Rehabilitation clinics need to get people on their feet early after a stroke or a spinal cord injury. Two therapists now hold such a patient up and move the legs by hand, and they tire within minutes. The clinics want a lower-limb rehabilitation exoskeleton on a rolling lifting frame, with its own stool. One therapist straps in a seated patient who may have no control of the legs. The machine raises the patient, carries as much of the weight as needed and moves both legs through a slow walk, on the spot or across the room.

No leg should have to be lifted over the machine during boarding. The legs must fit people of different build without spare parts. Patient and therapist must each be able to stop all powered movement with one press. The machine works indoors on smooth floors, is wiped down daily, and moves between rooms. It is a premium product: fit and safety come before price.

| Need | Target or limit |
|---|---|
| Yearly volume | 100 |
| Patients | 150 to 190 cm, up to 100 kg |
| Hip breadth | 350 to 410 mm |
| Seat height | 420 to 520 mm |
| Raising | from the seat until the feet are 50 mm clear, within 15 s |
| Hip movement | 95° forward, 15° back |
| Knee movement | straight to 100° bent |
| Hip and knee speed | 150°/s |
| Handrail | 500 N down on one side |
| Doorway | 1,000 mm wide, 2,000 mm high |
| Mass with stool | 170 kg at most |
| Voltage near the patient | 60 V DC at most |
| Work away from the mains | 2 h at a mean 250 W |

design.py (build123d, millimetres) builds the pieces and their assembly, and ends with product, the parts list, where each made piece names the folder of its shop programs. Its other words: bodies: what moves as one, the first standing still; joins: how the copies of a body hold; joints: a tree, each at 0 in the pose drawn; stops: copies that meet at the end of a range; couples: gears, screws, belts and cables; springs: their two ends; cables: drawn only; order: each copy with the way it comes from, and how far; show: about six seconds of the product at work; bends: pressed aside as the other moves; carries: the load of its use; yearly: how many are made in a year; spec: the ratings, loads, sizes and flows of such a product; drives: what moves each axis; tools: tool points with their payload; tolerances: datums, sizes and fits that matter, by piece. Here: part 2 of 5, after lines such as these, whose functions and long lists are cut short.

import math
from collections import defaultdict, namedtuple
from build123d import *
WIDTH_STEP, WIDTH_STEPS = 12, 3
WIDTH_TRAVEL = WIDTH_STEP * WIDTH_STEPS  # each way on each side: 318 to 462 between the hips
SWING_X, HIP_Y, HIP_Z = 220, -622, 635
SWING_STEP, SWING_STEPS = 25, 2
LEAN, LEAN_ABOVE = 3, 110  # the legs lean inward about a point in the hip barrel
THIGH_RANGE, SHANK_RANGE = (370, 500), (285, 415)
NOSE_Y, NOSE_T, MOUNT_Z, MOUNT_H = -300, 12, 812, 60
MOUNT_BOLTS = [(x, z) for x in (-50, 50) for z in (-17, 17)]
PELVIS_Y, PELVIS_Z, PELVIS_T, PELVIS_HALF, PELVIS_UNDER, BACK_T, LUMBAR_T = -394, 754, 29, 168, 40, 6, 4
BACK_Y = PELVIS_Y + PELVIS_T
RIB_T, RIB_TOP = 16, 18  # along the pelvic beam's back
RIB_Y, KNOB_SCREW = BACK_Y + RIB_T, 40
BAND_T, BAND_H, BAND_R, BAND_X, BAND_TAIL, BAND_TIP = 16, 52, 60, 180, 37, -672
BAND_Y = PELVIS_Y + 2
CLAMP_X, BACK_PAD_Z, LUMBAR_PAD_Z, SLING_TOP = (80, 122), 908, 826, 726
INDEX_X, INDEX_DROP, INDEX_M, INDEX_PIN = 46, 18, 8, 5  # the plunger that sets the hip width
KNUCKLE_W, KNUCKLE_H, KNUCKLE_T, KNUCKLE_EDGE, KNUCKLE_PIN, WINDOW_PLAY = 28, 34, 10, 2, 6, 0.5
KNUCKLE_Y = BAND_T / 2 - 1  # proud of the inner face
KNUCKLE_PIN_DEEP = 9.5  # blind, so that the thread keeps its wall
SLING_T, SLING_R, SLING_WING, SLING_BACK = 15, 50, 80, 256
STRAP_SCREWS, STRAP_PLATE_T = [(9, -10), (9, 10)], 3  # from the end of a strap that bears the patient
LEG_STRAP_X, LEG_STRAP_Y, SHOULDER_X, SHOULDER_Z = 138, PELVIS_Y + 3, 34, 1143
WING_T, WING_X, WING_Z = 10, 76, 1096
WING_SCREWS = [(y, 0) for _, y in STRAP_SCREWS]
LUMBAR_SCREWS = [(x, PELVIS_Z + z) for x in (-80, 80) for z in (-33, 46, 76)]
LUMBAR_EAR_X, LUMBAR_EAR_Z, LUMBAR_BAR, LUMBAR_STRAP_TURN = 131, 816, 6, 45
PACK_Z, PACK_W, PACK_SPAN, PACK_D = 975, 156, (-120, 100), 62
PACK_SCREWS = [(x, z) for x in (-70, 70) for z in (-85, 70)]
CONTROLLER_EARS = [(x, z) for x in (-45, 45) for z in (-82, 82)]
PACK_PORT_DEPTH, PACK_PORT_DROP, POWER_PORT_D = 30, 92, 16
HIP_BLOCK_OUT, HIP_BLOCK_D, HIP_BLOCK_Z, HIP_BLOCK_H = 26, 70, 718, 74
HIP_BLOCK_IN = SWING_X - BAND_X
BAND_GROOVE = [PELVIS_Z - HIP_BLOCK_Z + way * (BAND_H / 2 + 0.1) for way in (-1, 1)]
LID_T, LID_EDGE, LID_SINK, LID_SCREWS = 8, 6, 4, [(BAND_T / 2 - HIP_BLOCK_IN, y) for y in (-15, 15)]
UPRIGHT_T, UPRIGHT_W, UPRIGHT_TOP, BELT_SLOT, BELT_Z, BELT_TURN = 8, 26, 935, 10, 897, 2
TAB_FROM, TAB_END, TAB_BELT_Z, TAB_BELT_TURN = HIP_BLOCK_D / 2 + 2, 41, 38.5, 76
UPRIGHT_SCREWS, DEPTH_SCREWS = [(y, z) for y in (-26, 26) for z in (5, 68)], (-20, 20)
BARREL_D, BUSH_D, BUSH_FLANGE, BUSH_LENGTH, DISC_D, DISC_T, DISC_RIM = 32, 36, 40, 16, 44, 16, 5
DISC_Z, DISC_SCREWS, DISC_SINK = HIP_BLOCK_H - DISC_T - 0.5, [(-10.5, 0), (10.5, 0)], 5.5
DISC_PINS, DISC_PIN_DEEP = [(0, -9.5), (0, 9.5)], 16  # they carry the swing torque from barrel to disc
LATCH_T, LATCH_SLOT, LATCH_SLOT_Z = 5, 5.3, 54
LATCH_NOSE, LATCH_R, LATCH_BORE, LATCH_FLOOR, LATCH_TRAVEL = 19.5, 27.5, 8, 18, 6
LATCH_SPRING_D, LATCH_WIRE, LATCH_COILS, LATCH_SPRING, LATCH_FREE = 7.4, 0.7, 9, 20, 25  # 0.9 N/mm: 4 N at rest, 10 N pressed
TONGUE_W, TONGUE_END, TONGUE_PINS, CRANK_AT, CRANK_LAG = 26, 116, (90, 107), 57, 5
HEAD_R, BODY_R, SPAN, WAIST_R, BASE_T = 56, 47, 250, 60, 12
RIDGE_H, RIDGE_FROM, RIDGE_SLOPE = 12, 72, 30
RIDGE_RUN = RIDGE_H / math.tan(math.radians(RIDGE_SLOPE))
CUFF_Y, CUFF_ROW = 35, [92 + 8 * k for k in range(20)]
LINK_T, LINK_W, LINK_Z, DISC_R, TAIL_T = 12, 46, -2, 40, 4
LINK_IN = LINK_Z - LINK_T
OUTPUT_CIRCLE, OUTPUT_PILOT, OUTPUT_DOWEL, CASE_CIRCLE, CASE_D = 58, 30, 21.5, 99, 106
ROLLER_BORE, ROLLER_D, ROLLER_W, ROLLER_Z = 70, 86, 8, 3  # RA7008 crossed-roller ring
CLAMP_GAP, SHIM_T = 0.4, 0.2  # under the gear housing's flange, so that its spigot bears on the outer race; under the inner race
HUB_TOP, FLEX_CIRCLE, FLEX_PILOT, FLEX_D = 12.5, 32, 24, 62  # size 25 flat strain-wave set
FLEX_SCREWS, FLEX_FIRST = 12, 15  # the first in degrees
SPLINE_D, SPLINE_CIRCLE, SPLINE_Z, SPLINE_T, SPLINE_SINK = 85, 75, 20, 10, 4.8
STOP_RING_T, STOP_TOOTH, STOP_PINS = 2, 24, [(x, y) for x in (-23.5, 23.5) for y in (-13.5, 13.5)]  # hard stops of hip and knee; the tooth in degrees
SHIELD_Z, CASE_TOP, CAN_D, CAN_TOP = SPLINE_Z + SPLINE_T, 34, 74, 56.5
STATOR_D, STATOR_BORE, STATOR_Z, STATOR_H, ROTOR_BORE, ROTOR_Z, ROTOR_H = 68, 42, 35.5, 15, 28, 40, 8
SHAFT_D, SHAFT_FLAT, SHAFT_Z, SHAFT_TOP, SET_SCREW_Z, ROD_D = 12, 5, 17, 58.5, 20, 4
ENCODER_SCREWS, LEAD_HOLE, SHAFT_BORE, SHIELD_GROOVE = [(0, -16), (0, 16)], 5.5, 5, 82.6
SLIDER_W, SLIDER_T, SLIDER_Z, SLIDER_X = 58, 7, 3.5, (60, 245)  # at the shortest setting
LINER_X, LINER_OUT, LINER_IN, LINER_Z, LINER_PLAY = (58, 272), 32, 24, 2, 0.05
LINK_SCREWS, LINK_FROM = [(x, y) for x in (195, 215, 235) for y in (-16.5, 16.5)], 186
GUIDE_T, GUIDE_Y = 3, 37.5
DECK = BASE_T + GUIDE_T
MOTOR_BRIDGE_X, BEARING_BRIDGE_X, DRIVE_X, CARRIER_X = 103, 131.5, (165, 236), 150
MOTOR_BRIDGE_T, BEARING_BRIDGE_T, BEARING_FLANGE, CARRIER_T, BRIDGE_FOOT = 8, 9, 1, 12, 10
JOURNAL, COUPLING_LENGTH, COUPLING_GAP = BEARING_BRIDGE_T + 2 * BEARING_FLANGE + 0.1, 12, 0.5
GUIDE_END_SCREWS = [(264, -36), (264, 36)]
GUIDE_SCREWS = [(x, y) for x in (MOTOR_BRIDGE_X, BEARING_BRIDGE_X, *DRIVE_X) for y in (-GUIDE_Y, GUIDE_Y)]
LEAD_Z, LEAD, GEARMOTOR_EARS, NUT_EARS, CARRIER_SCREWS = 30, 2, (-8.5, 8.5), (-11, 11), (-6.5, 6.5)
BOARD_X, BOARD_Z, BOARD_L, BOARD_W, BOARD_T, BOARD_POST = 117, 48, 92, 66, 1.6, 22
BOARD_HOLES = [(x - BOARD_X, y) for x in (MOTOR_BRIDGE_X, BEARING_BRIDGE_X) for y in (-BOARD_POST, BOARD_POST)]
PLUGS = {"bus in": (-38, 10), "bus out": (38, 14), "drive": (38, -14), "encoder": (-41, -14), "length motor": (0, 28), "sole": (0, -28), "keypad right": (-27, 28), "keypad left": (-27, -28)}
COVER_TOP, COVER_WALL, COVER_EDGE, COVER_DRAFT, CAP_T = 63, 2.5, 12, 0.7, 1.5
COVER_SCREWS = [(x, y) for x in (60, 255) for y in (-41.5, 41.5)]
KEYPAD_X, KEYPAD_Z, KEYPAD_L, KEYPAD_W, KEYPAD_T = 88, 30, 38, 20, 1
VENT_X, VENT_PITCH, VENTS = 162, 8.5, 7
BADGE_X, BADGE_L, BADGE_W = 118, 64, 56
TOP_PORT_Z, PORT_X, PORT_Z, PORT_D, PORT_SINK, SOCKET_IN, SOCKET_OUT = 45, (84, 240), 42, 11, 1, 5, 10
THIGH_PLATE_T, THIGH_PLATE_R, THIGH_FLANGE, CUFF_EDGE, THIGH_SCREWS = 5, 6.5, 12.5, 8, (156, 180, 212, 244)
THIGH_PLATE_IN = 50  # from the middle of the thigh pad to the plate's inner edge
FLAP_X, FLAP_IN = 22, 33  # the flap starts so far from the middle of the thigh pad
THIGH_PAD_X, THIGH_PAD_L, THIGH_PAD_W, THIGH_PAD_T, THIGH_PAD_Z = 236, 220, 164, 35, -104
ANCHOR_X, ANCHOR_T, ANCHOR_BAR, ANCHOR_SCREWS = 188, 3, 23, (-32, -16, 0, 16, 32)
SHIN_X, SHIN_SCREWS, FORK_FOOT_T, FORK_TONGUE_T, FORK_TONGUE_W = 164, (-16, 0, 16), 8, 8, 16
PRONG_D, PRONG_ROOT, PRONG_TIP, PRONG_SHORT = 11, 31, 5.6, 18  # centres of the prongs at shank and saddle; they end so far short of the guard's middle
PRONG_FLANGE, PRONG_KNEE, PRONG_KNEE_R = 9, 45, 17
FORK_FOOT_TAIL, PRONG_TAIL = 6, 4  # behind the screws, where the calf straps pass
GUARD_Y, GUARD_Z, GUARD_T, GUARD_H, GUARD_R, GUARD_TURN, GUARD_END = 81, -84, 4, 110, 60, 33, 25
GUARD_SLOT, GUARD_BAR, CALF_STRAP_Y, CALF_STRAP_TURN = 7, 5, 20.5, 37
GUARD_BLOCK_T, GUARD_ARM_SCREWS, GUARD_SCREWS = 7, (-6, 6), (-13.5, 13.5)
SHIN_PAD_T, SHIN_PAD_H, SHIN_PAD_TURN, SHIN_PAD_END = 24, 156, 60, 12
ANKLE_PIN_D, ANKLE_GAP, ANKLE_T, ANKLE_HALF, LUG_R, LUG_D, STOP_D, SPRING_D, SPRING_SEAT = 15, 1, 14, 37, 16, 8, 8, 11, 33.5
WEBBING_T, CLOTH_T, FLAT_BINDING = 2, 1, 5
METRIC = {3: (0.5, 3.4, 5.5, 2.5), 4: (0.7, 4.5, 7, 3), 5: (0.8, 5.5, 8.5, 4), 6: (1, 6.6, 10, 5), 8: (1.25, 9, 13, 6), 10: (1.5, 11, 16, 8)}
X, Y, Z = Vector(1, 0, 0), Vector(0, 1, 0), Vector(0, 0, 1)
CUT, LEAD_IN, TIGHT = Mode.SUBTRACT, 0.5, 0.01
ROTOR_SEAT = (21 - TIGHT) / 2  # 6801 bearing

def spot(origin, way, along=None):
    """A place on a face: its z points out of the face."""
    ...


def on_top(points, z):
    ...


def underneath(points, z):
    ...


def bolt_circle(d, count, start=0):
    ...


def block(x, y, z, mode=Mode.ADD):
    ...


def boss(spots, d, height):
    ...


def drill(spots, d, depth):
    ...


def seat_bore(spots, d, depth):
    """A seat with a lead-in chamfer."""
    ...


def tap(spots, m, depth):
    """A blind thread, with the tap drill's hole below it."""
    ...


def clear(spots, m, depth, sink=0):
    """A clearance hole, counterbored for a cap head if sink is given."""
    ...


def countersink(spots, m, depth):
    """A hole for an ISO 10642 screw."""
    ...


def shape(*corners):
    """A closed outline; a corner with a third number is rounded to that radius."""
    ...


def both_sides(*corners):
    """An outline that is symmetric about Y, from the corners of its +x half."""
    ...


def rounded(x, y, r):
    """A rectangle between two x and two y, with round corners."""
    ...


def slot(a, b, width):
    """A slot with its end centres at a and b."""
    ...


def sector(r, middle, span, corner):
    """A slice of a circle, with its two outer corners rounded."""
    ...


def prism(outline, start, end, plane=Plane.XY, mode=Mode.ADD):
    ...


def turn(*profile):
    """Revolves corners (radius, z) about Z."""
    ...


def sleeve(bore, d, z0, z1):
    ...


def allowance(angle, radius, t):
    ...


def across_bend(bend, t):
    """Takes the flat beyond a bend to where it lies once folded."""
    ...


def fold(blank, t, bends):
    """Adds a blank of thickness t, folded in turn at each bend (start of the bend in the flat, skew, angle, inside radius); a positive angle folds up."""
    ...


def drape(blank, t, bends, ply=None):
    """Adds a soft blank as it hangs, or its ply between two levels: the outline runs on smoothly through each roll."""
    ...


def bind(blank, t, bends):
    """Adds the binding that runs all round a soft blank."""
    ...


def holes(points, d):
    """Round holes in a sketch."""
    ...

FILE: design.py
def make_pelvic_beam():
    """Z points forward from its back; the pelvic arms slide in its channel."""
    top, end = MOUNT_Z + MOUNT_H / 2 - PELVIS_Z, [(PELVIS_HALF, -PELVIS_UNDER, 10), (PELVIS_HALF, RIB_TOP, 8)]
    with BuildPart() as beam:
        prism(both_sides(*end, (92, RIB_TOP, 10), (92, top, 10)), 0, PELVIS_T)
        prism(both_sides(*end), -RIB_T, 0)
        block((-PELVIS_HALF, PELVIS_HALF), (-BAND_H / 2 - 0.1, BAND_H / 2 + 0.1), (BACK_Y - BAND_Y - BAND_T, PELVIS_T), CUT)
        for side in (-1, 1):
            prism(slot((side * (CLAMP_X[0] - WIDTH_TRAVEL + 0.25), 0), (side * (CLAMP_X[1] + WIDTH_TRAVEL - 0.25), 0), 8.5), -RIB_T, PELVIS_T, mode=CUT)
            prism(slot((side * (INDEX_X - WIDTH_TRAVEL), -INDEX_DROP), (side * (INDEX_X + WIDTH_TRAVEL), -INDEX_DROP), INDEX_M + 1), -RIB_T, PELVIS_T, mode=CUT)
        tap(underneath([(x, MOUNT_Z + z - PELVIS_Z) for x, z in MOUNT_BOLTS], 0), 8, 18)
        tap(on_top([(x, z - PELVIS_Z) for x, z in LUMBAR_SCREWS], PELVIS_T), 4, 10)
        tap([spot((side * LEG_STRAP_X + x, -PELVIS_UNDER, BACK_Y - LEG_STRAP_Y - y), -Y) for side in (-1, 1) for y, x in STRAP_SCREWS], 4, 7)
    return beam.part


KNUCKLE_SEAT = spot((CLAMP_X[1] - BAND_X, KNUCKLE_Y, 0), -Y, X)


def knuckle_outline(play=0):
    return rounded((-KNUCKLE_W / 2 - play, KNUCKLE_W / 2 + play), (-KNUCKLE_H / 2 - play, KNUCKLE_H / 2 + play), 3 + play)


def make_pelvic_arm(window=True):
    """Origin at the corner of its two inner faces; it is turned over for the other side."""
    tail, tip = BAND_TAIL - BAND_X, BAND_TIP - BAND_Y
    with BuildPart() as arm:
        prism(shape((tail, 0), (0, 0, BAND_R), (0, tip, 3), (BAND_T, tip, 3), (BAND_T, BAND_T, BAND_R + BAND_T), (tail, BAND_T)), -BAND_H / 2, BAND_H / 2)
        drill(on_top([(CLAMP_X[1] - BAND_X, KNUCKLE_Y)], BAND_H / 2), KNUCKLE_PIN, BAND_H)
        if window:
            prism(knuckle_outline(WINDOW_PLAY), -BAND_T, BAND_T, Plane(KNUCKLE_SEAT), CUT)
        drill([spot((CLAMP_X[0] - BAND_X, BAND_T, 0), Y)], 8, BAND_T)
        drill([spot((INDEX_X - BAND_X, BAND_T, way * INDEX_DROP), Y) for way in (-1, 1)], INDEX_M, BAND_T)
        drill([spot((BAND_T, HIP_Y - BAND_Y + y, 0), X) for y in (-20, 0, 20, 40, 60)], 5, BAND_T)  # pelvis depth settings
    return arm.part


def make_knuckle(pinned=True):
    """The steel nut of the width clamp; it swivels on two pins in the band's window, so that the screw pulls square."""
    with BuildPart() as knuckle:
        prism(knuckle_outline(), -KNUCKLE_T / 2, KNUCKLE_T / 2)
        fillet(knuckle.edges().group_by(Axis.Z)[-1], KNUCKLE_EDGE)
        tap(underneath([(0, 0)], -KNUCKLE_T / 2), 8, KNUCKLE_T)
        if pinned:
            drill([spot((0, way * KNUCKLE_H / 2, 0), way * Y) for way in (1, -1)], KNUCKLE_PIN + 0.05, KNUCKLE_PIN_DEEP)
    return knuckle.part


def make_plunger_body():
    """z = 0 is the band's front face; its neck reaches back through the beam's slot."""
    neck = RIB_Y - BAND_Y + 0.5
    with BuildPart() as body:
        sleeve(INDEX_PIN + 0.05, INDEX_M, 0, neck)
        sleeve(INDEX_PIN + 0.05, 12, neck, neck + 5)
    return body.part


def make_plunger_pin():
    tip, head, r = PELVIS_Y - LUMBAR_T + 0.5 - BAND_Y, RIB_Y - BAND_Y + 5.5, INDEX_PIN / 2
    with BuildPart() as pin:
        turn((0, tip), (r - 0.5, tip), (r, tip + 0.5), (r, head), (5, head), (5, head + 6), (9, head + 9), (9, head + 14, 2), (0, head + 14))
    return pin.part


def make_star_knob():
    with BuildPart() as knob:
        turn((0, -KNOB_SCREW), (4, -KNOB_SCREW), (4, 0), (8, 0), (8, 10), (16, 13), (16, 22, 3), (0, 22))
        drill(on_top(bolt_circle(37, 6), 22), 10, 14)
    return knob.part


def make_back_plate():
    with BuildPart() as plate:
        prism(both_sides((80, -MOUNT_H / 2, 8), (80, 255, 40), (112, 312, 15), (60, 345, 30), (34, 361, 12), (0, 340, 12)), 0, BACK_T)
        clear(on_top(MOUNT_BOLTS, BACK_T), 8, BACK_T)
        countersink(on_top([(x, PACK_Z + z - MOUNT_Z) for x, z in PACK_SCREWS], BACK_T), 3, BACK_T)
        drill(on_top([(x, PACK_Z + z - MOUNT_Z) for x, z in CONTROLLER_EARS], BACK_T), 4, BACK_T)
        for out, level, screws in ((SHOULDER_X, SHOULDER_Z, STRAP_SCREWS), (WING_X, WING_Z, WING_SCREWS)):
            drill(on_top([(side * (out + x), level + z - MOUNT_Z) for side in (-1, 1) for x, z in screws], BACK_T), 4, BACK_T)
    return plate.part


def make_lumbar_plate():
    """Closes the beam's channel, with a row of width-setting holes for each arm and a slotted ear for each lumbar strap."""
    ear = LUMBAR_EAR_Z - PELVIS_Z
    with BuildPart() as plate:
        prism(both_sides((60, -190, 25), (60, -42, 8), (89, -42, 6), (89, ear - 33, 4), (LUMBAR_EAR_X, ear - 33, 8), (LUMBAR_EAR_X, ear + 33, 8), (100, ear + 33, 6), (100, 135, 30)), 0, LUMBAR_T)
        for side in (-1, 1):
            x = side * (LUMBAR_EAR_X - LUMBAR_BAR - 2.5)
            prism(slot((x, ear - 25), (x, ear + 25), 5), 0, LUMBAR_T, mode=CUT)
            drill(on_top([(side * (INDEX_X + WIDTH_STEP * k), -INDEX_DROP) for k in range(-WIDTH_STEPS, WIDTH_STEPS + 1)], LUMBAR_T), INDEX_PIN + 0.5, LUMBAR_T)
        countersink(on_top([(x, z - PELVIS_Z) for x, z in LUMBAR_SCREWS], LUMBAR_T), 4, LUMBAR_T)
    return plate.part


def pack_ports():
    """Sockets for the two legs and the trailing cable."""
    return [*[spot((side * PACK_W / 2, -PACK_PORT_DROP, PACK_PORT_DEPTH), side * X) for side in (-1, 1)], spot((30, -PACK_PORT_DROP, PACK_D), Z)]


def make_backpack():
    outside, room = (make_pad(rounded((-PACK_W / 2, PACK_W / 2), PACK_SPAN, 22), PACK_D, 14, inset) for inset in (0, COVER_WALL))
    with BuildPart() as pack:
        add(outside)
        add(room, mode=CUT)
        for x, y in PACK_SCREWS:
            prism(rounded((math.copysign(abs(x) - 5, x), math.copysign(PACK_W / 2 - 1, x)), (y - 5, y + 5), 1), 0, 10)
        drill(underneath(PACK_SCREWS, 0), 4, 7)
        drill(pack_ports()[:2], PORT_D, 4)
        drill(pack_ports()[2:], POWER_PORT_D, 4)
        for k in range(-3, 4):
            prism(slot((-35, 14 * k), (35, 14 * k), 3), PACK_D - 4, PACK_D, mode=CUT)
    return pack.part


def make_controller():
    with BuildPart() as controller:
        block((-55, 55), (-88, 88), (0, 3))
        block((-55, 55), (-74, 74), (3, 44))
        clear(on_top(CONTROLLER_EARS, 3), 4, 3)
    return controller.part


PAD_EDGE, SEAT_EDGE = 16, 25

# Outline, thickness and edge radius of each cushion, over its cover
CUSHIONS = {
    "Back pad": (both_sides((85, 0, 18), (85, 165, 70), (136, 218, 26), (45, 262, 70), (0, 243, 14)), 28, PAD_EDGE),
    "Lumbar pad": (both_sides((118, -80, 66), (118, 82, 45)), 28, PAD_EDGE),
    "Thigh pad": (rounded((-THIGH_PAD_L / 2, THIGH_PAD_L / 2), (-THIGH_PAD_W / 2, THIGH_PAD_W / 2), 40), THIGH_PAD_T, PAD_EDGE),
}


def make_pad(outline, t, edge, inset=0, bottom=0):
    with BuildPart() as pad:
        with BuildSketch(Plane.XY.offset(bottom)):
            add(outline)
            if inset:
                offset(amount=-inset)
        extrude(amount=t - inset - bottom, dir=Z)
        if edge:
            fillet(pad.edges().group_by(Axis.Z)[-1], edge - inset)
    return pad.part


def make_pad_foam(name):
    return make_pad(*CUSHIONS[name], inset=CLOTH_T, bottom=CLOTH_T)


def make_pad_backing(name):
    """Loop cloth that closes the cover, and holds on the hook tape of a plate."""
    return make_pad(CUSHIONS[name][0], 2 * CLOTH_T, 0, inset=CLOTH_T)


def make_pad_cover(name):
    """Stretch knit, drawn over the foam and sewn to the backing all round."""
    outside, room = make_pad(*CUSHIONS[name]), make_pad(*CUSHIONS[name], inset=CLOTH_T)
    with BuildPart() as cover:
        add(outside)
        add(room, mode=CUT)
    return cover.part


def sling_blank():
    """The pelvic pad wraps round the seat, below the pelvic arms; its binding adds half its thickness all round."""
    t, radius, wing, back = SLING_T, SLING_R, SLING_WING, SLING_BACK
    corner = allowance(90, radius, t)
    end = back / 2 + corner + wing - t / 2
    outline = both_sides((70, -193, 34), (96, -158, 22), (end - wing + 15, -158, 15), (end, -107, 20), (end, -26, 20), (0, -4, 1200))
    return outline, t, [((-back / 2 - corner, 0), 0, 90, radius), ((back / 2, 0), 0, 90, radius)]


def make_draped(blank, ply=None):
    """Pads, wings and straps as they lie."""
    with BuildPart() as piece:
        drape(*blank, ply)
    return piece.part


def make_binding(blank):
    with BuildPart() as binding:
        bind(*blank)
    return binding.part


def middle_leg(blank):
    """Takes a symmetric piece with one bend or two to where its middle lies as in the flat."""
    _, t, bends = blank
    start, skew, angle, radius = bends[0]
    return across_bend((start, skew, angle * len(bends) / 2, radius), t).inverse()


# A side of the vest, inside its binding: X runs outward from its screws on the back plate, the long arm goes round the chest, and the tail down to the lumbar strap
WING_OUTLINE = [(-22, 15, 8), (-22, -14, 8), (8, -14, 18), (8, -72, 60), (35, -116, 100), (54, -192, 80), (122, -238, 50), (116, -303, 14), (194, -303, 14), (204, -258, 100), (264, -185, 200),
                (370, -122, 50), (412, -139, 8), (416, -122, 12), (340, -66, 70), (205, -92, 400), (58, -52, 70), (12, 15, 25)]
WING_ROLLS = {"left": [((26, 0), 0, 62, 56), ((104, 0), 0, -20, 280)],
              "right": [((25, -40), 9, 99, 18), ((126, -150), -14, -88, 18), ((208, -200), 8, 84, 19)]}
WING_PLIES = {1: (0, WING_T / 2), -1: (WING_T / 2, WING_T)}  # shell and lining, quilted together; the right wing's are laid the other way up
WING_BUCKLES = {"shoulder": (258, -138, 85), "chest": (334, -105, 5)}  # place and direction on its outer face


def wing_blank(name):
    with BuildSketch() as blank:
        add(shape(*WING_OUTLINE))
        holes(WING_SCREWS, METRIC[4][1])
    return blank.sketch, WING_T, WING_ROLLS[name]


def hip_block_outline():
    return shape((-HIP_BLOCK_IN, -HIP_BLOCK_D / 2), (HIP_BLOCK_OUT, -HIP_BLOCK_D / 2, 12), (HIP_BLOCK_OUT, HIP_BLOCK_D / 2, 12), (-HIP_BLOCK_IN, HIP_BLOCK_D / 2))


def make_hip_block(slots=True):
    """Origin on the swing axis at its underside; the pelvic arm lies in the groove at -X. The slot in front takes the latch, the one behind the stop key."""
    with BuildPart() as hip:
        prism(hip_block_outline(), 0, HIP_BLOCK_H)
        block((-HIP_BLOCK_IN, BAND_T - HIP_BLOCK_IN), (-HIP_BLOCK_D, HIP_BLOCK_D), BAND_GROOVE, CUT)
        seat_bore([*on_top([(0, 0)], DISC_Z - 2), *underneath([(0, 0)], 2)], BUSH_D, DISC_Z / 2)
        drill(on_top([(0, 0)], HIP_BLOCK_H), DISC_D + 1, HIP_BLOCK_H - DISC_Z + 2)
        drill(underneath([(0, 0)], 0), BUSH_FLANGE + 1, 2)
        tap([spot((-HIP_BLOCK_IN, y, z), -X) for y, z in UPRIGHT_SCREWS], 4, 12)
        drill(underneath(LID_SCREWS, 0), 7, BAND_GROOVE[0])  # for the key
        clear(underneath(LID_SCREWS, BAND_GROOVE[1]), 3, HIP_BLOCK_H, LID_SINK)
        drill(on_top([(0, -LATCH_R), (0, LATCH_R)], HIP_BLOCK_H), LATCH_BORE, HIP_BLOCK_H - LATCH_FLOOR)
        for way in (-1, 1) if slots else ():
            prism(slot((0, LATCH_SLOT_Z + LATCH_SLOT / 2), (0, HIP_BLOCK_H), LATCH_SLOT), way * (DISC_D / 2 - 0.5), way * HIP_BLOCK_D / 2, Plane.XZ, CUT)
    return hip.part


def make_hip_lid():
    """Closes the block over the index disc and keeps latch and stop key in; it is screwed from below."""
    with BuildPart() as lid:
        prism(hip_block_outline(), 0, LID_T)
        fillet([e for e in lid.edges().group_by(Axis.Z)[-1] if e.center().X > 1 - HIP_BLOCK_IN], LID_EDGE)
        for way in (-1, 1):
            prism(slot((0, way * LATCH_R), (0, way * HIP_BLOCK_D), LATCH_SLOT + 0.7), 0, LID_T, mode=CUT)
        tap(underneath(LID_SCREWS, 0), 3, 5)
    return lid.part


def upright_blank(side):
    """X runs forward from the swing axis and Y up from the block's underside. The upper belt goes through the post's slot, the lower belt and a leg strap through that of the tab, which turns toward the patient."""
    top, tab, post = UPRIGHT_TOP - HIP_BLOCK_Z, TAB_FROM, UPRIGHT_W / 2
    with BuildSketch() as blank:
        add(shape((-35, -2, 4), (tab + TAB_END, -2, 8), (tab + TAB_END, 79, 10), (post, 79, 12), (post, top, 10), (-post, top, 10), (-post, 79, 12), (-35, 79, 4)))
        add(slot((0, 118), (0, top - post), BELT_SLOT), mode=CUT)
        add(slot(*[(tab + TAB_END - UPRIGHT_T - BELT_SLOT / 2, TAB_BELT_Z + y) for y in (-25, 25)], BELT_SLOT), mode=CUT)
    return blank.sketch, UPRIGHT_T, [((tab, 0), 0, 20 * side, 1.5 * UPRIGHT_T)]


def make_hip_upright(side):
    with BuildPart() as upright:
        fold(*upright_blank(side))
        clear(on_top(UPRIGHT_SCREWS, UPRIGHT_T), 4, UPRIGHT_T)
        clear(on_top([(y, PELVIS_Z - HIP_BLOCK_Z) for y in DEPTH_SCREWS], UPRIGHT_T), 5, UPRIGHT_T)
    return upright.part


TONGUE_SEAT = Pos(0, 0, HIP_Z + LEAN_ABOVE - HIP_BLOCK_Z) * Rot(0, LEAN, 0) * Pos(0, 0, -LEAN_ABOVE)  # the tongue's middle plane at the hip axis
BARREL_PROFILE = [(0, -3), (19.5, -3), (20, -2.5), (20, -0.1), (BARREL_D / 2 - 0.03, -0.1), (BARREL_D / 2 - 0.03, DISC_Z - 0.8), (BARREL_D / 2 - 0.83, DISC_Z),
                  (3.98, DISC_Z), (3.98, DISC_Z + 3.5), (3.48, DISC_Z + 4), (0, DISC_Z + 4)]


def make_hip_barrel():
    with BuildPart() as barrel:
        turn(*BARREL_PROFILE)
        with Locations(TONGUE_SEAT):
            Box(LINK_T + 0.06, 60, 2 * TONGUE_END + 1, mode=CUT)
        drill([TONGUE_SEAT * spot((25, 0, z), X) for z in TONGUE_PINS], 6, 50)
        tap(on_top(DISC_SCREWS, DISC_Z), 5, 11)
        drill(on_top(DISC_PINS, DISC_Z), 6, DISC_Z / 2)
    return barrel.part


DISC_WAIST, DISC_CORNER = LATCH_NOSE - 0.7, 0.5
DISC_HALF = [(4, -DISC_T / 2), (DISC_D / 2 - 0.5, -DISC_T / 2), (DISC_D / 2, 0.5 - DISC_T / 2), (DISC_D / 2, DISC_RIM - DISC_T / 2), (DISC_WAIST, DISC_RIM - DISC_T / 2)]
DISC_PROFILE = [*DISC_HALF, *[(r, -z) for r, z in DISC_HALF[::-1]]]


def make_index_disc():
    """Three notches for the latch in front, a wide one for the stop key behind. Pressed down, the latch's nose runs in the groove. It is turned over for the other side."""
    sweep_angle, root = SWING_STEP * SWING_STEPS, LATCH_NOSE - 2.7
    with BuildPart() as disc:
        turn(*[(r, z, DISC_CORNER) if r == DISC_WAIST else (r, z) for r, z in DISC_PROFILE])
        last = [Vector(LATCH_T / 2, r).rotate(Axis.Z, -sweep_angle) for r in (30, root)]
        prism(shape((-LATCH_T / 2, root, 2.2), (-LATCH_T / 2, 30), (last[0].X, last[0].Y), (last[1].X, last[1].Y, 2.2)), -DISC_T, DISC_T, mode=CUT)
        for k in range(SWING_STEPS + 1):
            prism(Rot(0, 0, -SWING_STEP * k) * slot((0, 0.2 - LATCH_NOSE), (0, -DISC_D), LATCH_SLOT), -DISC_T, DISC_T, mode=CUT)
        clear([*on_top(DISC_SCREWS, DISC_T / 2), *underneath(DISC_SCREWS, -DISC_T / 2)], 5, DISC_T, DISC_SINK)
        drill(on_top(DISC_PINS, DISC_T / 2), 6.1, DISC_T)
    return disc.part


def make_key(nose, foot, thumb):
    """A blade that stands in a slot of the hip block: X runs out from the swing axis, Y up."""
    face, top, head = HIP_BLOCK_D / 2, HIP_BLOCK_H + LID_T - 0.5, HIP_BLOCK_H - DISC_RIM
    with BuildPart() as key:
        prism(shape((LATCH_NOSE, HIP_BLOCK_H), (LATCH_NOSE, HIP_BLOCK_H - nose), (LATCH_R - 3, HIP_BLOCK_H - nose), *[(LATCH_R + x, LATCH_FLOOR + z) for x, z in foot], (LATCH_R + 3, head),
                    (face, head), (face, top, LID_EDGE), (LATCH_R + 0.5, top), (LATCH_R + 0.5, HIP_BLOCK_H)), -LATCH_T / 2, LATCH_T / 2)
        if thumb:
            boss(on_top([(face - 1, head + 2.5)], -LATCH_T / 2), 5, LATCH_T)
    return key.part


def make_latch():
    """Its tip guides the spring and ends the stroke on the floor of the bore."""
    half = [(3, LATCH_SPRING), (1.3, LATCH_SPRING), (1.3, LATCH_TRAVEL)]
    return make_key(DISC_RIM, [*[(-x, z) for x, z in half], *half[::-1]], thumb=True)


def make_stop_key():
    return make_key(DISC_T, [(-3, 0), (3, 0)], thumb=False)


# ================================================================ Leg module
def output_face():
    """The holes of a link's disc: six screws, the hub's pilot and a dowel."""
    clear(underneath(bolt_circle(OUTPUT_CIRCLE, 6), LINK_IN), 5, LINK_T, 5.5)
    seat_bore(on_top([(0, 0)], LINK_Z), OUTPUT_PILOT, 2.5)
    drill(on_top([(OUTPUT_DOWEL, 0)], LINK_Z), 4.1, 4.5)


def make_hip_link():
    crank = LINK_T - LINK_Z
    with BuildPart() as link:
        with BuildSketch(Plane.XY.offset(LINK_IN)) as outline:
            Circle(DISC_R)
            a = math.radians(30)
            x, y = DISC_R * math.sin(a), DISC_R * math.cos(a)
            neck = x + (y - TONGUE_W / 2) / math.tan(a)
            add(shape((-x, y), (-neck, TONGUE_W / 2, 50), (-TONGUE_END, TONGUE_W / 2, 3), (-TONGUE_END, -TONGUE_W / 2, 3), (-neck, -TONGUE_W / 2, 50), (-x, -y)))
        extrude(amount=LINK_T + crank)
        prism(shape((50, LINK_IN), (50, LINK_Z), (-CRANK_AT, LINK_Z), (-CRANK_AT - crank, LINK_T), (-130, LINK_T), (-130, 0), (-CRANK_AT - CRANK_LAG - crank, 0), (-CRANK_AT - CRANK_LAG, LINK_IN)),
              -50, 50, Plane.XZ, Mode.INTERSECT)
        output_face()
        drill(on_top([(-r, 0) for r in TONGUE_PINS], LINK_T), 6, LINK_T)
    return link.part


def link_plate(length):
    """The bar of a knee link or ankle bar, with its joint at the origin; a thin tail covers the ridge's groove."""
    prism(shape((0, -LINK_W / 2), (0, LINK_W / 2), (80 - length, LINK_W / 2, 4), (80 - length, -LINK_W / 2, 4)), LINK_IN, LINK_Z)
    block((70 - length, LINK_FROM - length), (-LINK_W, LINK_W), (LINK_IN + TAIL_T, 0), CUT)
    clear(underneath([(x - length, y) for x, y in LINK_SCREWS], LINK_IN), 5, LINK_T, 5.5)


def make_knee_link():
    with BuildPart() as link:
        sleeve(0, 2 * DISC_R, LINK_IN, LINK_Z)
        link_plate(THIGH_RANGE[0])
        fillet([e for e in link.edges().filter_by(Axis.Z) if -DISC_R < e.center().X < -20], 25)
        output_face()
    return link.part

def make_ankle_bar():
    with BuildPart() as bar:
        sleeve(0, LINK_W, LINK_IN, LINK_Z)
        link_plate(SHANK_RANGE[0])
        seat_bore(underneath([(0, 0)], LINK_IN), ANKLE_PIN_D + 2, LINK_T)
        seat_bore(underneath([(LUG_R, 0)], LINK_IN), LUG_D, LINK_T)
        seat_bore(underneath([(-LUG_R, 0)], LINK_IN), STOP_D, LINK_T)
    return bar.part


def link_outline(inset=0):
    with BuildSketch() as outline:
        Circle(HEAD_R - inset)
        add(slot((0, 0), (SPAN, 0), 2 * (BODY_R - inset)))
        fillet([v for v in outline.vertices() if 15 < v.X < 40], WAIST_R + inset)
    return outline.sketch


def bevel(x, side):
    """A place in the row of cuff holes on the ridge's bevel; its x runs down the bevel to the edge."""
    a = math.radians(RIDGE_SLOPE)
    return spot((x, side * CUFF_Y, (CUFF_Y - BODY_R) * math.tan(a)), (0, side * math.sin(a), -math.cos(a)), (0, side * math.cos(a), math.sin(a)))


def make_link_base():
    top, gap = BODY_R - RIDGE_RUN, LINK_W / 2 + 0.5
    with BuildPart() as base:
        prism(both_sides((BODY_R, 0), (top, -RIDGE_H)), RIDGE_FROM, SPAN, Plane.YZ)
        revolve(Plane.YZ.offset(SPAN) * shape((0, 0), (-BODY_R, 0), (-top, -RIDGE_H), (0, -RIDGE_H)), Axis((SPAN, 0, 0), Z), 180)
        prism(shape((RIDGE_FROM, 0), (RIDGE_FROM + RIDGE_RUN, -RIDGE_H), (RIDGE_FROM, -RIDGE_H)), -HEAD_R, HEAD_R, Plane.XZ, CUT)
        prism(link_outline(), 0, BASE_T)
        # Way for the link plate, channel for the slider and pockets for its liners
        block((RIDGE_FROM, 320), (-gap, gap), (-RIDGE_H, LINK_IN + TAIL_T + 0.5), CUT)
        prism(rounded((LINK_FROM - 7, 320), (-gap, gap), 6), -RIDGE_H, BASE_T, mode=CUT)
        prism(rounded(LINER_X, (-LINER_OUT, LINER_OUT), 2.2), LINER_Z, BASE_T, mode=CUT)
        block((SPAN, 320), (-SLIDER_W / 2 - 0.5, SLIDER_W / 2 + 0.5), (LINER_Z, BASE_T), CUT)
        # Seat of the crossed-roller ring
        drill(on_top([(0, 0)], BASE_T), ROLLER_D - 6, BASE_T)
        seat_bore(on_top([(0, 0)], BASE_T), ROLLER_D - TIGHT, BASE_T - ROLLER_Z)
        clear(underneath(bolt_circle(CASE_CIRCLE, 8), 0), 3, BASE_T, 3.5)
        clear(underneath(COVER_SCREWS, -RIDGE_H), 3, RIDGE_H + BASE_T, RIDGE_H + 3.5)
        tap(on_top(GUIDE_SCREWS + GUIDE_END_SCREWS, BASE_T), 4, 8.5)
        tap([bevel(x, side) for x in CUFF_ROW for side in (-1, 1)], 4, 7.1)
    return base.part


HUB_PROFILE = [(ROD_D / 2, LINK_Z - 2), (OUTPUT_PILOT / 2 - 0.52, LINK_Z - 2), (OUTPUT_PILOT / 2 - 0.02, LINK_Z - 1.5), (OUTPUT_PILOT / 2 - 0.02, LINK_Z), (ROLLER_BORE / 2 - 0.5, LINK_Z),
               (ROLLER_BORE / 2 + 0.005, LINK_Z + 0.5), (ROLLER_BORE / 2 + 0.005, ROLLER_Z + ROLLER_W), (38, ROLLER_Z + ROLLER_W), (38, HUB_TOP), (FLEX_PILOT / 2 - 0.01, HUB_TOP),
               (FLEX_PILOT / 2 - 0.01, HUB_TOP + 1.5), (FLEX_PILOT / 2 - 0.51, HUB_TOP + 2), (ROD_D / 2, HUB_TOP + 2)]


def make_output_hub():
    with BuildPart() as hub:
        turn(*HUB_PROFILE)
        drill(underneath(bolt_circle(OUTPUT_CIRCLE, 6), LINK_Z), 5, HUB_TOP - LINK_Z)
        tap(on_top(bolt_circle(FLEX_CIRCLE, FLEX_SCREWS, FLEX_FIRST), HUB_TOP), 4, 8.5)
        drill(underneath([(OUTPUT_DOWEL, 0), *STOP_PINS], LINK_Z), 4, HUB_TOP - LINK_Z)
    return hub.part


def make_stop_ring(low, high):
    """Pinned on the hub: its two lugs meet the gear housing's teeth at the ends of the joint's range. It is turned over for the other leg."""
    with BuildPart() as ring:
        with BuildSketch() as outline:
            Circle(32.3)
            add([sector(38, (low + high) / 2 + turned, 180 - STOP_TOOTH - (high - low), 0.5) for turned in (0, 180)])
            holes([(0, 0)], 42)
            holes(STOP_PINS, 4.1)
        prism(outline.sketch, -STOP_RING_T / 2, STOP_RING_T / 2)
    return ring.part


COLLAR_PROFILE = [(ROLLER_BORE / 2 + 0.1, LINK_Z), (38, LINK_Z), (38, ROLLER_Z - SHIM_T), (ROLLER_BORE / 2 + 0.1, ROLLER_Z - SHIM_T)]


def make_hub_collar():
    """Clamps the roller ring's inner race when the link is screwed on; its shim is chosen so that it stands 0.01 to 0.02 proud of the hub."""
    with BuildPart() as collar:
        turn(*COLLAR_PROFILE)
    return collar.part


CASE_FOOT = BASE_T + CLAMP_GAP
GEAR_HOUSING_PROFILE = [(40, ROLLER_Z + ROLLER_W), (ROLLER_D / 2 - 0.32, ROLLER_Z + ROLLER_W), (ROLLER_D / 2 - 0.02, ROLLER_Z + ROLLER_W + 0.3), (ROLLER_D / 2 - 0.02, CASE_FOOT), (CASE_D / 2, CASE_FOOT),
                        (CASE_D / 2, CASE_TOP), (SPLINE_D / 2 + 0.4, CASE_TOP), (SPLINE_D / 2, CASE_TOP - 0.8), (SPLINE_D / 2, SPLINE_Z), (33, SPLINE_Z), (33, HUB_TOP + 0.5), (40, HUB_TOP + 0.5)]


def make_gear_housing():
    with BuildPart() as housing:
        turn(*GEAR_HOUSING_PROFILE)
        for middle in (0, 180):  # ways for the stop ring's lugs, with a tooth left between them
            prism(sector(40, middle, 180 - STOP_TOOTH, 1.7), HUB_TOP, HUB_TOP + STOP_RING_T + 0.3, mode=CUT)
        tap(underneath(bolt_circle(CASE_CIRCLE, 8), CASE_FOOT), 3, 8.5)
        tap(on_top(bolt_circle(CASE_CIRCLE, 4, 22.5), CASE_TOP), 3, 8)
        drill(on_top(bolt_circle(SPLINE_CIRCLE, 6), SPLINE_Z), 4, SPLINE_Z - HUB_TOP)
    return housing.part


def make_flexspline():
    with BuildPart() as cup:
        turn((FLEX_PILOT / 2, 0), (20.5, 0), (20.5, 2.5), (FLEX_D / 2, 2.5), (FLEX_D / 2, 17), (FLEX_D / 2 - 0.6, 17), (FLEX_D / 2 - 0.6, 3), (FLEX_PILOT / 2, 3))
        clear(on_top(bolt_circle(FLEX_CIRCLE, FLEX_SCREWS, FLEX_FIRST), 3), 4, 3)
    return cup.part


def make_circular_spline():
    with BuildPart() as ring:
        sleeve(FLEX_D + 0.2, SPLINE_D - 0.02, 0, SPLINE_T)
        clear(on_top(bolt_circle(SPLINE_CIRCLE, 6), SPLINE_T), 4, SPLINE_T, SPLINE_SINK)
    return ring.part


def make_wave_generator():
    with BuildPart() as cam:
        sleeve(SHAFT_D, 22, 0, 6)
        sleeve(SHAFT_D, FLEX_D - 1.4, 6, 12.5)
        drill([spot((11, 0, SET_SCREW_Z - SHAFT_Z), X)], 4, 8)
    return cam.part


SHIELD_PROFILE = [(9.5, SHIELD_Z), (42.17, SHIELD_Z), (42.47, SHIELD_Z + 0.3), (42.47, SHIELD_Z + 1), (SHIELD_GROOVE / 2, SHIELD_Z + 1), (SHIELD_GROOVE / 2, SHIELD_Z + 3), (42.47, SHIELD_Z + 3), (42.47, CASE_TOP),
                  (STATOR_D / 2, CASE_TOP), (STATOR_D / 2, STATOR_Z - 0.5), (STATOR_D / 2 - 0.3, STATOR_Z - 0.2), (13.5, STATOR_Z - 0.2), (13.5, CASE_TOP + 5), (10.8, CASE_TOP + 5),
                  (ROTOR_SEAT, CASE_TOP + 4.7), (ROTOR_SEAT, CASE_TOP), (9.5, CASE_TOP)]


def make_motor_shield():
    """Parts the greased gear from the motor: seats for a 6801 bearing and a 12 x 19 lip seal, and an O-ring groove."""
    with BuildPart() as shield:
        turn(*SHIELD_PROFILE)
    return shield.part


STATOR_TOP = STATOR_Z + STATOR_H
MOTOR_HOUSING_PROFILE = [(STATOR_D / 2 + 0.32, CASE_TOP), (CASE_D / 2, CASE_TOP), (CASE_D / 2, CASE_TOP + 3), (CAN_D / 2, CASE_TOP + 3), (CAN_D / 2, CAN_TOP - 1), (CAN_D / 2 - 1, CAN_TOP), (9.25, CAN_TOP),
                         (9.25, STATOR_TOP + 5), (ROTOR_SEAT, STATOR_TOP + 5), (ROTOR_SEAT, STATOR_TOP + 0.3), (10.8, STATOR_TOP), (STATOR_D / 2 + 0.02, STATOR_TOP), (STATOR_D / 2 + 0.02, CASE_TOP + 0.3)]


def make_motor_housing():
    with BuildPart() as housing:
        turn(*MOTOR_HOUSING_PROFILE)
        clear(on_top(bolt_circle(CASE_CIRCLE, 4, 22.5), CASE_TOP + 3), 3, 3)
        drill(on_top(ENCODER_SCREWS, CAN_TOP), 3, CAN_TOP - STATOR_TOP)
        drill([spot((CAN_D / 2, 0, TOP_PORT_Z), X)], 5.5, 6)  # motor leads
    return housing.part


SHAFT_PROFILE = [(SHAFT_BORE / 2, SHAFT_Z), (5.49, SHAFT_Z), (5.99, SHAFT_Z + 1), (5.99, SHIELD_Z), (6.004, SHIELD_Z + 0.2), (6.004, CASE_TOP + 5), (7.25, CASE_TOP + 5), (7.25, ROTOR_Z), (ROTOR_BORE / 2 - 0.32, ROTOR_Z),
                 (ROTOR_BORE / 2 - 0.02, ROTOR_Z + 0.3), (ROTOR_BORE / 2 - 0.02, ROTOR_Z + ROTOR_H), (15.5, ROTOR_Z + ROTOR_H), (15.5, ROTOR_Z + ROTOR_H + 1.5), (7.25, ROTOR_Z + ROTOR_H + 1.5), (7.25, STATOR_TOP),
                 (6.004, STATOR_TOP), (6.004, CAN_TOP - 0.1), (5.7, CAN_TOP + 0.2), (4.98, CAN_TOP + 0.2), (4.98, SHAFT_TOP), (SHAFT_BORE / 2, SHAFT_TOP)]


def make_rotor_shaft():
    with BuildPart() as shaft:
        turn(*SHAFT_PROFILE)
        block((SHAFT_FLAT, SHAFT_D), (-SHAFT_D, SHAFT_D), (SHAFT_Z, SET_SCREW_Z + 3), CUT)
    return shaft.part


def make_encoder():
    with BuildPart() as encoder:
        turn((10, 0), (21, 0), (21, 5.5), (0, 5.5), (0, 3), (10, 3))
        clear(on_top(ENCODER_SCREWS, 5.5), 3, 5.5, 3.5)
    return encoder.part


def make_slider():
    with BuildPart() as slider:
        prism(rounded(SLIDER_X, (-SLIDER_W / 2, SLIDER_W / 2), 3), SLIDER_Z, SLIDER_Z + SLIDER_T)
        prism(rounded((LINK_FROM, SLIDER_X[1] - 1), (-LINK_W / 2, LINK_W / 2), 3), LINK_Z, SLIDER_Z)
        drill(underneath(LINK_SCREWS, LINK_Z), 5, 13)
        countersink(underneath([(CARRIER_X, y) for y in CARRIER_SCREWS], SLIDER_Z), 4, SLIDER_T)
    return slider.part


def make_liner():
    half = (LINER_X[1] - LINER_X[0]) / 2 - 0.05
    with BuildPart() as liner:
        prism(shape((-half, LINER_IN), (half, LINER_IN), (half, LINER_OUT, 2.4), (-half, LINER_OUT, 2.4)), LINER_Z, BASE_T)
        block((-half, half), (0, SLIDER_W / 2 + LINER_PLAY), (SLIDER_Z - LINER_PLAY, SLIDER_Z + SLIDER_T + LINER_PLAY), CUT)
    return liner.part


def make_guide_plate():
    with BuildPart() as plate:
        prism(Rot(0, 0, -90) * both_sides((43, 67, 3), (43, 244, 3), (37, 251, 3), (37, 258, 2), (41, 260.5, 2), (41, 266.5, 2), (31, 280, 3), (10, 292, 3)), 0, GUIDE_T)
        prism(rounded((CARRIER_X - CARRIER_T / 2 - 1, CARRIER_X + CARRIER_T / 2 + 1 + SHANK_RANGE[1] - SHANK_RANGE[0]), (-11.5, 11.5), 1.5), 0, GUIDE_T, mode=CUT)
        clear(on_top(GUIDE_SCREWS + GUIDE_END_SCREWS, GUIDE_T), 4, GUIDE_T)
    return plate.part


def bridge(t):
    """A bridge across the guide plate, with two posts for the board: origin on the lead screw, Y up, Z along the screw."""
    low, high = DECK - LEAD_Z, BOARD_Z - LEAD_Z
    prism(both_sides((42.5, low), (42.5, low + BRIDGE_FOOT), (BOARD_POST + 3.5, low + BRIDGE_FOOT, 4), (BOARD_POST + 3.5, high), (BOARD_POST - 3.5, high), (BOARD_POST - 6, high - 2.5, 4)), -t / 2, t / 2)
    clear([spot((x, low, 0), -Y) for x in (-GUIDE_Y, GUIDE_Y)], 4, BRIDGE_FOOT)
    tap([spot((x, high, 0), Y) for x in (-BOARD_POST, BOARD_POST)], 3, 6)


def make_motor_bridge():
    with BuildPart() as part:
        bridge(MOTOR_BRIDGE_T)
        seat_bore(underneath([(0, 0)], -MOTOR_BRIDGE_T / 2), 25.1, MOTOR_BRIDGE_T / 2)
        drill(underneath([(0, 0)], 0), 7.5, MOTOR_BRIDGE_T)
        countersink(on_top([(x, 0) for x in GEARMOTOR_EARS], MOTOR_BRIDGE_T / 2), 3, MOTOR_BRIDGE_T / 2)
    return part.part


def make_bearing_bridge():
    with BuildPart() as part:
        bridge(BEARING_BRIDGE_T)
        seat_bore([*on_top([(0, 0)], BEARING_BRIDGE_T / 2), *underneath([(0, 0)], -BEARING_BRIDGE_T / 2)], 8, 5)  # H7, for two flanged bushes
    return part.part


def make_nut_carrier():
    low = SLIDER_Z + SLIDER_T - LEAD_Z
    with BuildPart() as carrier:
        prism(both_sides((11, low), (11, -12, 4), (15, -6), (15, 10, 4)), -CARRIER_T / 2, CARRIER_T / 2)
        seat_bore(underneath([(0, 0)], -CARRIER_T / 2), 14.1, CARRIER_T)
        drill(underneath([(x, 0) for x in NUT_EARS], -CARRIER_T / 2), 3, CARRIER_T)
        tap([spot((x, low, 0), -Y) for x in CARRIER_SCREWS], 4, 10.2)
    return carrier.part


def make_lead_nut():
    with BuildPart() as nut:
        prism(rounded((-15, 15), (-8, 8), 4), -4, 0)
        sleeve(0, 14, 0, CARRIER_T)
        drill(underneath([(0, 0)], -4), 10.1, 20)
        clear(underneath([(x, 0) for x in NUT_EARS], -4), 3, 4, 2)
    return nut.part


def make_lead_screw():
    """Tr10x2; z = 0 is its shoulder, with the journal, an M5 thread for the thrust nut and the coupling's end behind it."""
    with BuildPart() as screw:
        turn((0, -23), (2, -23), (2, -17.4), (2.5, -17.4), (2.5, -JOURNAL), (2.98, -JOURNAL), (2.98, 0), (4, 0), (4, 1), (5, 1), (5, 152), (0, 152))
    return screw.part


def make_gearmotor():
    with BuildPart() as motor:
        sleeve(0, 25, -48, 0)
        sleeve(0, 7, 0, 2.5)
        drill(on_top([(0, 0)], 2.5), 4.05, 10.5)
        drill(on_top([(x, 0) for x in GEARMOTOR_EARS], 0), 3, 5)
    return motor.part


def make_servo_drive():
    half = (DRIVE_X[1] - DRIVE_X[0]) / 2
    with BuildPart() as drive:
        block((-half - 6, half + 6), (-19.5, 5), (0, 3))
        block((7 - half, half - 7), (-19.5, 5), (3, 19))
        clear(on_top([(-half, 0), (half, 0)], 3), 4, 3)
    return drive.part


def make_joint_board():
    with BuildPart() as board:
        block((-BOARD_L / 2, BOARD_L / 2), (-BOARD_W / 2, BOARD_W / 2), (0, BOARD_T))
        drill(on_top(BOARD_HOLES, BOARD_T), 3.2, BOARD_T)
        for x, y in (PLUGS[name] for name in ("bus in", "bus out", "drive")):  # pegs of the Micro-Fit 43045 headers
            drill(on_top([(x + math.copysign(1.75, x), y + way * 2.35) for way in (-1, 1)], BOARD_T), 3, BOARD_T)
    return board.part


def ports(front):
    """Socket seats of a cover: at its head, and two in its rear edge."""
    return [spot((PORT_SINK - HEAD_R, 0, TOP_PORT_Z), -X), *[spot((x, front * (PORT_SINK - BODY_R), PORT_Z), -front * Y) for x in PORT_X]]


def cover_form(inset):
    """The cover's outside, or with the wall as inset, the room in it."""
    with BuildPart() as form:
        extrude(Pos(0, 0, BASE_T) * link_outline(inset), COVER_TOP - inset - BASE_T, taper=COVER_DRAFT)
        fillet(form.edges().group_by(Axis.Z)[-1], COVER_EDGE - inset)
        length, width = BADGE_L / 2 - inset, BADGE_W / 2 - inset
        extrude(Pos(BADGE_X, 0, COVER_TOP - inset) * rounded((-length, length), (-width, width), 8 - inset), 3, taper=3)
    return form.part


def make_link_cover():
    """The right leg's; +Y is its front edge."""
    outside, room = cover_form(0), cover_form(COVER_WALL)
    with BuildPart() as bosses:
        for x, y in COVER_SCREWS:
            extrude(Pos(0, 0, BASE_T) * slot((x, y), (x, math.copysign(HEAD_R, y)), 7.2), COVER_TOP - BASE_T, taper=-0.5)
        add(cover_form(1), mode=Mode.INTERSECT)
        drill(underneath(COVER_SCREWS, BASE_T), 4, 5)
        with Locations(*on_top(COVER_SCREWS, BASE_T + 5)):
            Cone(2, 1.6, COVER_TOP - BASE_T - 5, align=(Align.CENTER, Align.CENTER, Align.MIN), mode=CUT)
    with BuildPart() as cover:
        add(outside)
        add(room, mode=CUT)
        add(bosses.part)
        drill(on_top([(0, 0)], COVER_TOP), 48, 4)  # room for the encoder
        edge = Plane((0, BODY_R, 0), x_dir=X, z_dir=-Y)
        prism(rounded((KEYPAD_X - KEYPAD_L / 2 - 0.3, KEYPAD_X + KEYPAD_L / 2 + 0.3), (KEYPAD_Z - KEYPAD_W / 2 - 0.3, KEYPAD_Z + KEYPAD_W / 2 + 0.3), 2), 0, KEYPAD_T, edge, CUT)
        prism(slot((KEYPAD_X - 3, KEYPAD_Z), (KEYPAD_X + 3, KEYPAD_Z), 4), 0, 4, edge, CUT)
        for k in range(VENTS):
            x = VENT_X + VENT_PITCH * k
            prism(slot((x + 3, 23), (x - 3, 40), 1.6), 0, 4, edge, CUT)
        drill(ports(1), PORT_D, 4)
        drill([port * Pos(0, 0, 2) for port in ports(1)], 15, 2)
    return cover.part


def make_cap_plate():
    with BuildPart() as cap:
        prism(link_outline(COVER_EDGE), 0, CAP_T)
        prism(rounded((BADGE_X - BADGE_L / 2 - 0.3, BADGE_X + BADGE_L / 2 + 0.3), (-BADGE_W / 2 - 0.3, BADGE_W / 2 + 0.3), 8.3), 0, CAP_T, mode=CUT)
    return cap.part


def make_keypad():
    with BuildPart() as keypad:
        prism(rounded((-KEYPAD_L / 2, KEYPAD_L / 2), (-KEYPAD_W / 2, KEYPAD_W / 2), 2), 0, KEYPAD_T)
        for way in (-1, 1):
            prism(rounded((way * 1.5, way * 15.5), (-7, 7), 4), KEYPAD_T, KEYPAD_T + 1)
            prism(shape((way * 5, -4), (way * 12, 0), (way * 5, 4)), KEYPAD_T + 1, KEYPAD_T + 1.4)
    return keypad.part


# ================================================================ Cuffs: blanks start at the row of holes in the bevel
CUFF_TURN = 90 + RIDGE_SLOPE


def past_bend(flange, radius, t):
    """Where a cuff bracket's outer face leaves its bend: out from the link's middle, and along Z."""
    centre = (bevel(0, 1) * Pos(flange, 0, radius + t)).position
    return centre.Y + radius + t, centre.Z


def thigh_plate_marks():
    """Where the bend ends in the flat, and the pad's middle."""
    start = THIGH_FLANGE + allowance(CUFF_TURN, THIGH_PLATE_R, THIGH_PLATE_T)
    return start, start + past_bend(THIGH_FLANGE, THIGH_PLATE_R, THIGH_PLATE_T)[1] - THIGH_PAD_Z


def thigh_plate_blank(front):
    """Y runs along the thigh from the pad's middle."""
    start, middle = thigh_plate_marks()
    rows = [-front * (x - THIGH_PAD_X) for x in THIGH_SCREWS]
    low, high, near, far, half = min(rows) - 7.5, max(rows) + 7.5, start + 20, middle + THIGH_PLATE_IN, THIGH_PAD_L / 2 - 12
    with BuildSketch() as blank:
        add(rounded((-CUFF_EDGE, near + 40), (low, high), 4))
        add(rounded((near, far), (-half, half), 30))
        holes([(0, y) for y in rows], METRIC[4][1])
        for y in rows:  # for the key
            add(slot((start + 32, y), (start + 50, y), 9), mode=CUT)
    return blank.sketch, THIGH_PLATE_T, [((THIGH_FLANGE, 0), 0, CUFF_TURN, THIGH_PLATE_R)]


def make_thigh_plate(front):
    blank, t, bends = thigh_plate_blank(front)
    with BuildPart() as plate:
        fold(blank, t, bends)
        drill([across_bend(bends[0], t) * Pos(thigh_plate_marks()[1] + FLAP_IN + x, y - front * FLAP_X, t) for x, y in STRAP_SCREWS], 4, t)
    return plate.part


def make_strap_anchor():
    with BuildPart() as anchor:
        prism(rounded((-CUFF_EDGE, ANCHOR_BAR + 3), (-42, 42), 4), 0, ANCHOR_T)
        prism(slot((ANCHOR_BAR - 6.2, -35), (ANCHOR_BAR - 6.2, 35), 5), 0, ANCHOR_T, mode=CUT)
        clear(on_top([(0, y) for y in ANCHOR_SCREWS], ANCHOR_T), 4, ANCHOR_T)
    return anchor.part


def prong_plan():
    """A prong's course as seen along the shank, in the frame of the bevel: straight along the foot, a short knee, a wide sweep, straight into the tongue. Gives the tilt of its plane, the sweep's radius and the last straight."""
    tip = (bevel(0, 1).inverse() * Pos(0, GUARD_Y + GUARD_BLOCK_T + FORK_TONGUE_T / 2, GUARD_Z + PRONG_SHORT)).position
    run, rise = tip.X - PRONG_FLANGE, tip.Z - PRONG_D / 2 - 0.5
    tilt, rise = math.atan2(PRONG_ROOT - PRONG_TIP, rise), math.hypot(PRONG_ROOT - PRONG_TIP, rise)
    knee, whole = math.radians(PRONG_KNEE), math.radians(CUFF_TURN)
    run, rise = run - PRONG_KNEE_R * math.sin(knee), rise - PRONG_KNEE_R * (1 - math.cos(knee))
    radius = round((run * math.sin(whole) - rise * math.cos(whole)) / (1 - math.cos(whole - knee)), 1)
    return math.degrees(tilt), radius, round((rise - radius * (math.cos(knee) - math.cos(whole))) / math.sin(whole), 1)


PRONG_TILT, PRONG_SWEEP_R, PRONG_END = prong_plan()


def prong_path():
    with BuildLine() as path:
        Line((-PRONG_TAIL, 0), (PRONG_FLANGE, 0))
        knee = CenterArc((PRONG_FLANGE, PRONG_KNEE_R), PRONG_KNEE_R, -90, PRONG_KNEE)
        wide = CenterArc(knee @ 1 + Z.cross(knee % 1) * PRONG_SWEEP_R, PRONG_SWEEP_R, PRONG_KNEE - 90, CUFF_TURN - PRONG_KNEE)
        Line(wide @ 1, wide @ 1 + (wide % 1) * PRONG_END)
    return Plane.XZ * path.wire()


def prong_seat(way):
    return Pos(0, way * PRONG_ROOT, PRONG_D / 2 + 0.5) * Rot(way * PRONG_TILT, 0, 0)


def make_fork_prong():
    """One of the two rods of the wishbone that carries the shin guard."""
    path = prong_path()
    with BuildPart() as prong:
        with BuildSketch(Plane.YZ.offset(-PRONG_TAIL)):
            Circle(PRONG_D / 2)
        sweep(path=path)
    return prong.part


def make_fork_foot():
    half = PRONG_ROOT - PRONG_D / 2
    with BuildPart() as foot:
        prism(rounded((-FORK_FOOT_TAIL, PRONG_FLANGE), (-half, half), 1), 0, FORK_FOOT_T)
        clear(on_top([(0, y) for y in SHIN_SCREWS], FORK_FOOT_T), 4, FORK_FOOT_T)
    return foot.part


TONGUE_PLACE = bevel(0, 1).inverse() * spot((0, GUARD_Y + GUARD_BLOCK_T, GUARD_Z), Y, Z)


def make_fork_tongue():
    """The prongs butt on the two faces of its roof-shaped end."""
    path, seat = prong_path(), TONGUE_PLACE.inverse() * prong_seat(1)
    tip, along = Vector(point(seat, *(path @ 1))), Vector(heading(seat, path % 1))
    slope, half, wide = abs(along.Y / along.X), FORK_TONGUE_W / 2, PRONG_TIP + PRONG_D / 2
    side = [(-12, half, 4), (12, half), (tip.X - slope * (wide - abs(tip.Y)), wide)]
    with BuildPart() as tongue:
        prism(shape(*[(x, -y, *r) for x, y, *r in side], (tip.X + slope * abs(tip.Y), 0), *side[::-1]), 0, FORK_TONGUE_T)
        clear(on_top([(x, 0) for x in GUARD_ARM_SCREWS], FORK_TONGUE_T), 4, FORK_TONGUE_T)
    return tongue.part


def make_guard_block():
    """A saddle between the shin guard and its arm."""
    with BuildPart() as saddle:
        prism(rounded((-11, 11), (-18, 18), 5), -0.8, GUARD_BLOCK_T + FORK_TONGUE_T)
        drill([spot((0, 20, -GUARD_R - GUARD_T), Y)], 2 * (GUARD_R + GUARD_T), 40)
        block((-12, 12), (-FORK_TONGUE_W / 2 - 0.3, FORK_TONGUE_W / 2 + 0.3), (GUARD_BLOCK_T, 20), CUT)
        drill(on_top([(x, 0) for x in GUARD_ARM_SCREWS], GUARD_BLOCK_T), 4, GUARD_BLOCK_T + 1)
        tap(underneath([(0, y) for y in GUARD_SCREWS], -1), 4, 9)
    return saddle.part


def guard_bends(radius, t):
    return [((-allowance(GUARD_TURN, radius, t), 0), 0, -2 * GUARD_TURN, radius)]


def shin_guard_blank():
    curve, half = allowance(GUARD_TURN, GUARD_R, GUARD_T), GUARD_H / 2
    with BuildSketch() as blank:
        add(rounded((-curve - GUARD_END, curve + GUARD_END), (-half, half), 11))
        for way in (-1, 1):
            add(rounded((-curve - 9, curve + 9), (way * 19, way * (half - 6)), 6), mode=CUT)
            x = way * (curve + GUARD_END - GUARD_BAR - GUARD_SLOT / 2)
            add(slot((x, 13 - half), (x, half - 13), GUARD_SLOT), mode=CUT)
        holes([(0, y) for y in GUARD_SCREWS], METRIC[4][1])
    return blank.sketch, GUARD_T, guard_bends(GUARD_R, GUARD_T)


def make_shin_guard():
    with BuildPart() as guard:
        fold(*shin_guard_blank())
        clear([middle_leg(shin_guard_blank()).inverse() * Pos(0, y, GUARD_T) for y in GUARD_SCREWS], 4, 2 * GUARD_T)
    return guard.part


def shin_pad_blank():
    inside, half = GUARD_R - SHIN_PAD_T, (SHIN_PAD_H - SHIN_PAD_T) / 2
    curve = allowance(SHIN_PAD_TURN, inside, SHIN_PAD_T)
    return rounded((-curve - SHIN_PAD_END, curve + SHIN_PAD_END), (-half, half), 14), SHIN_PAD_T, [((-curve, 0), 0, -2 * SHIN_PAD_TURN, inside)]


# ================================================================ Harness: the straps are hook-and-loop webbing, most with a bound pad of spacer fabric sewn along them
Strap = namedtuple("Strap", "width length pad eye screws", defaults=(None, None, ()))
Pad = namedtuple("Pad", "start end width t side")
Eye = namedtuple("Eye", "radius bar lap")  # the end goes round a bar and is box-stitched to itself
EYE_JOG, EYE_GAP = 40, 0.7
FOOT_STRAP_MIDDLE, LEG_BUCKLE = 155, 630  # along the strap: the middle of the sole, and the buckle
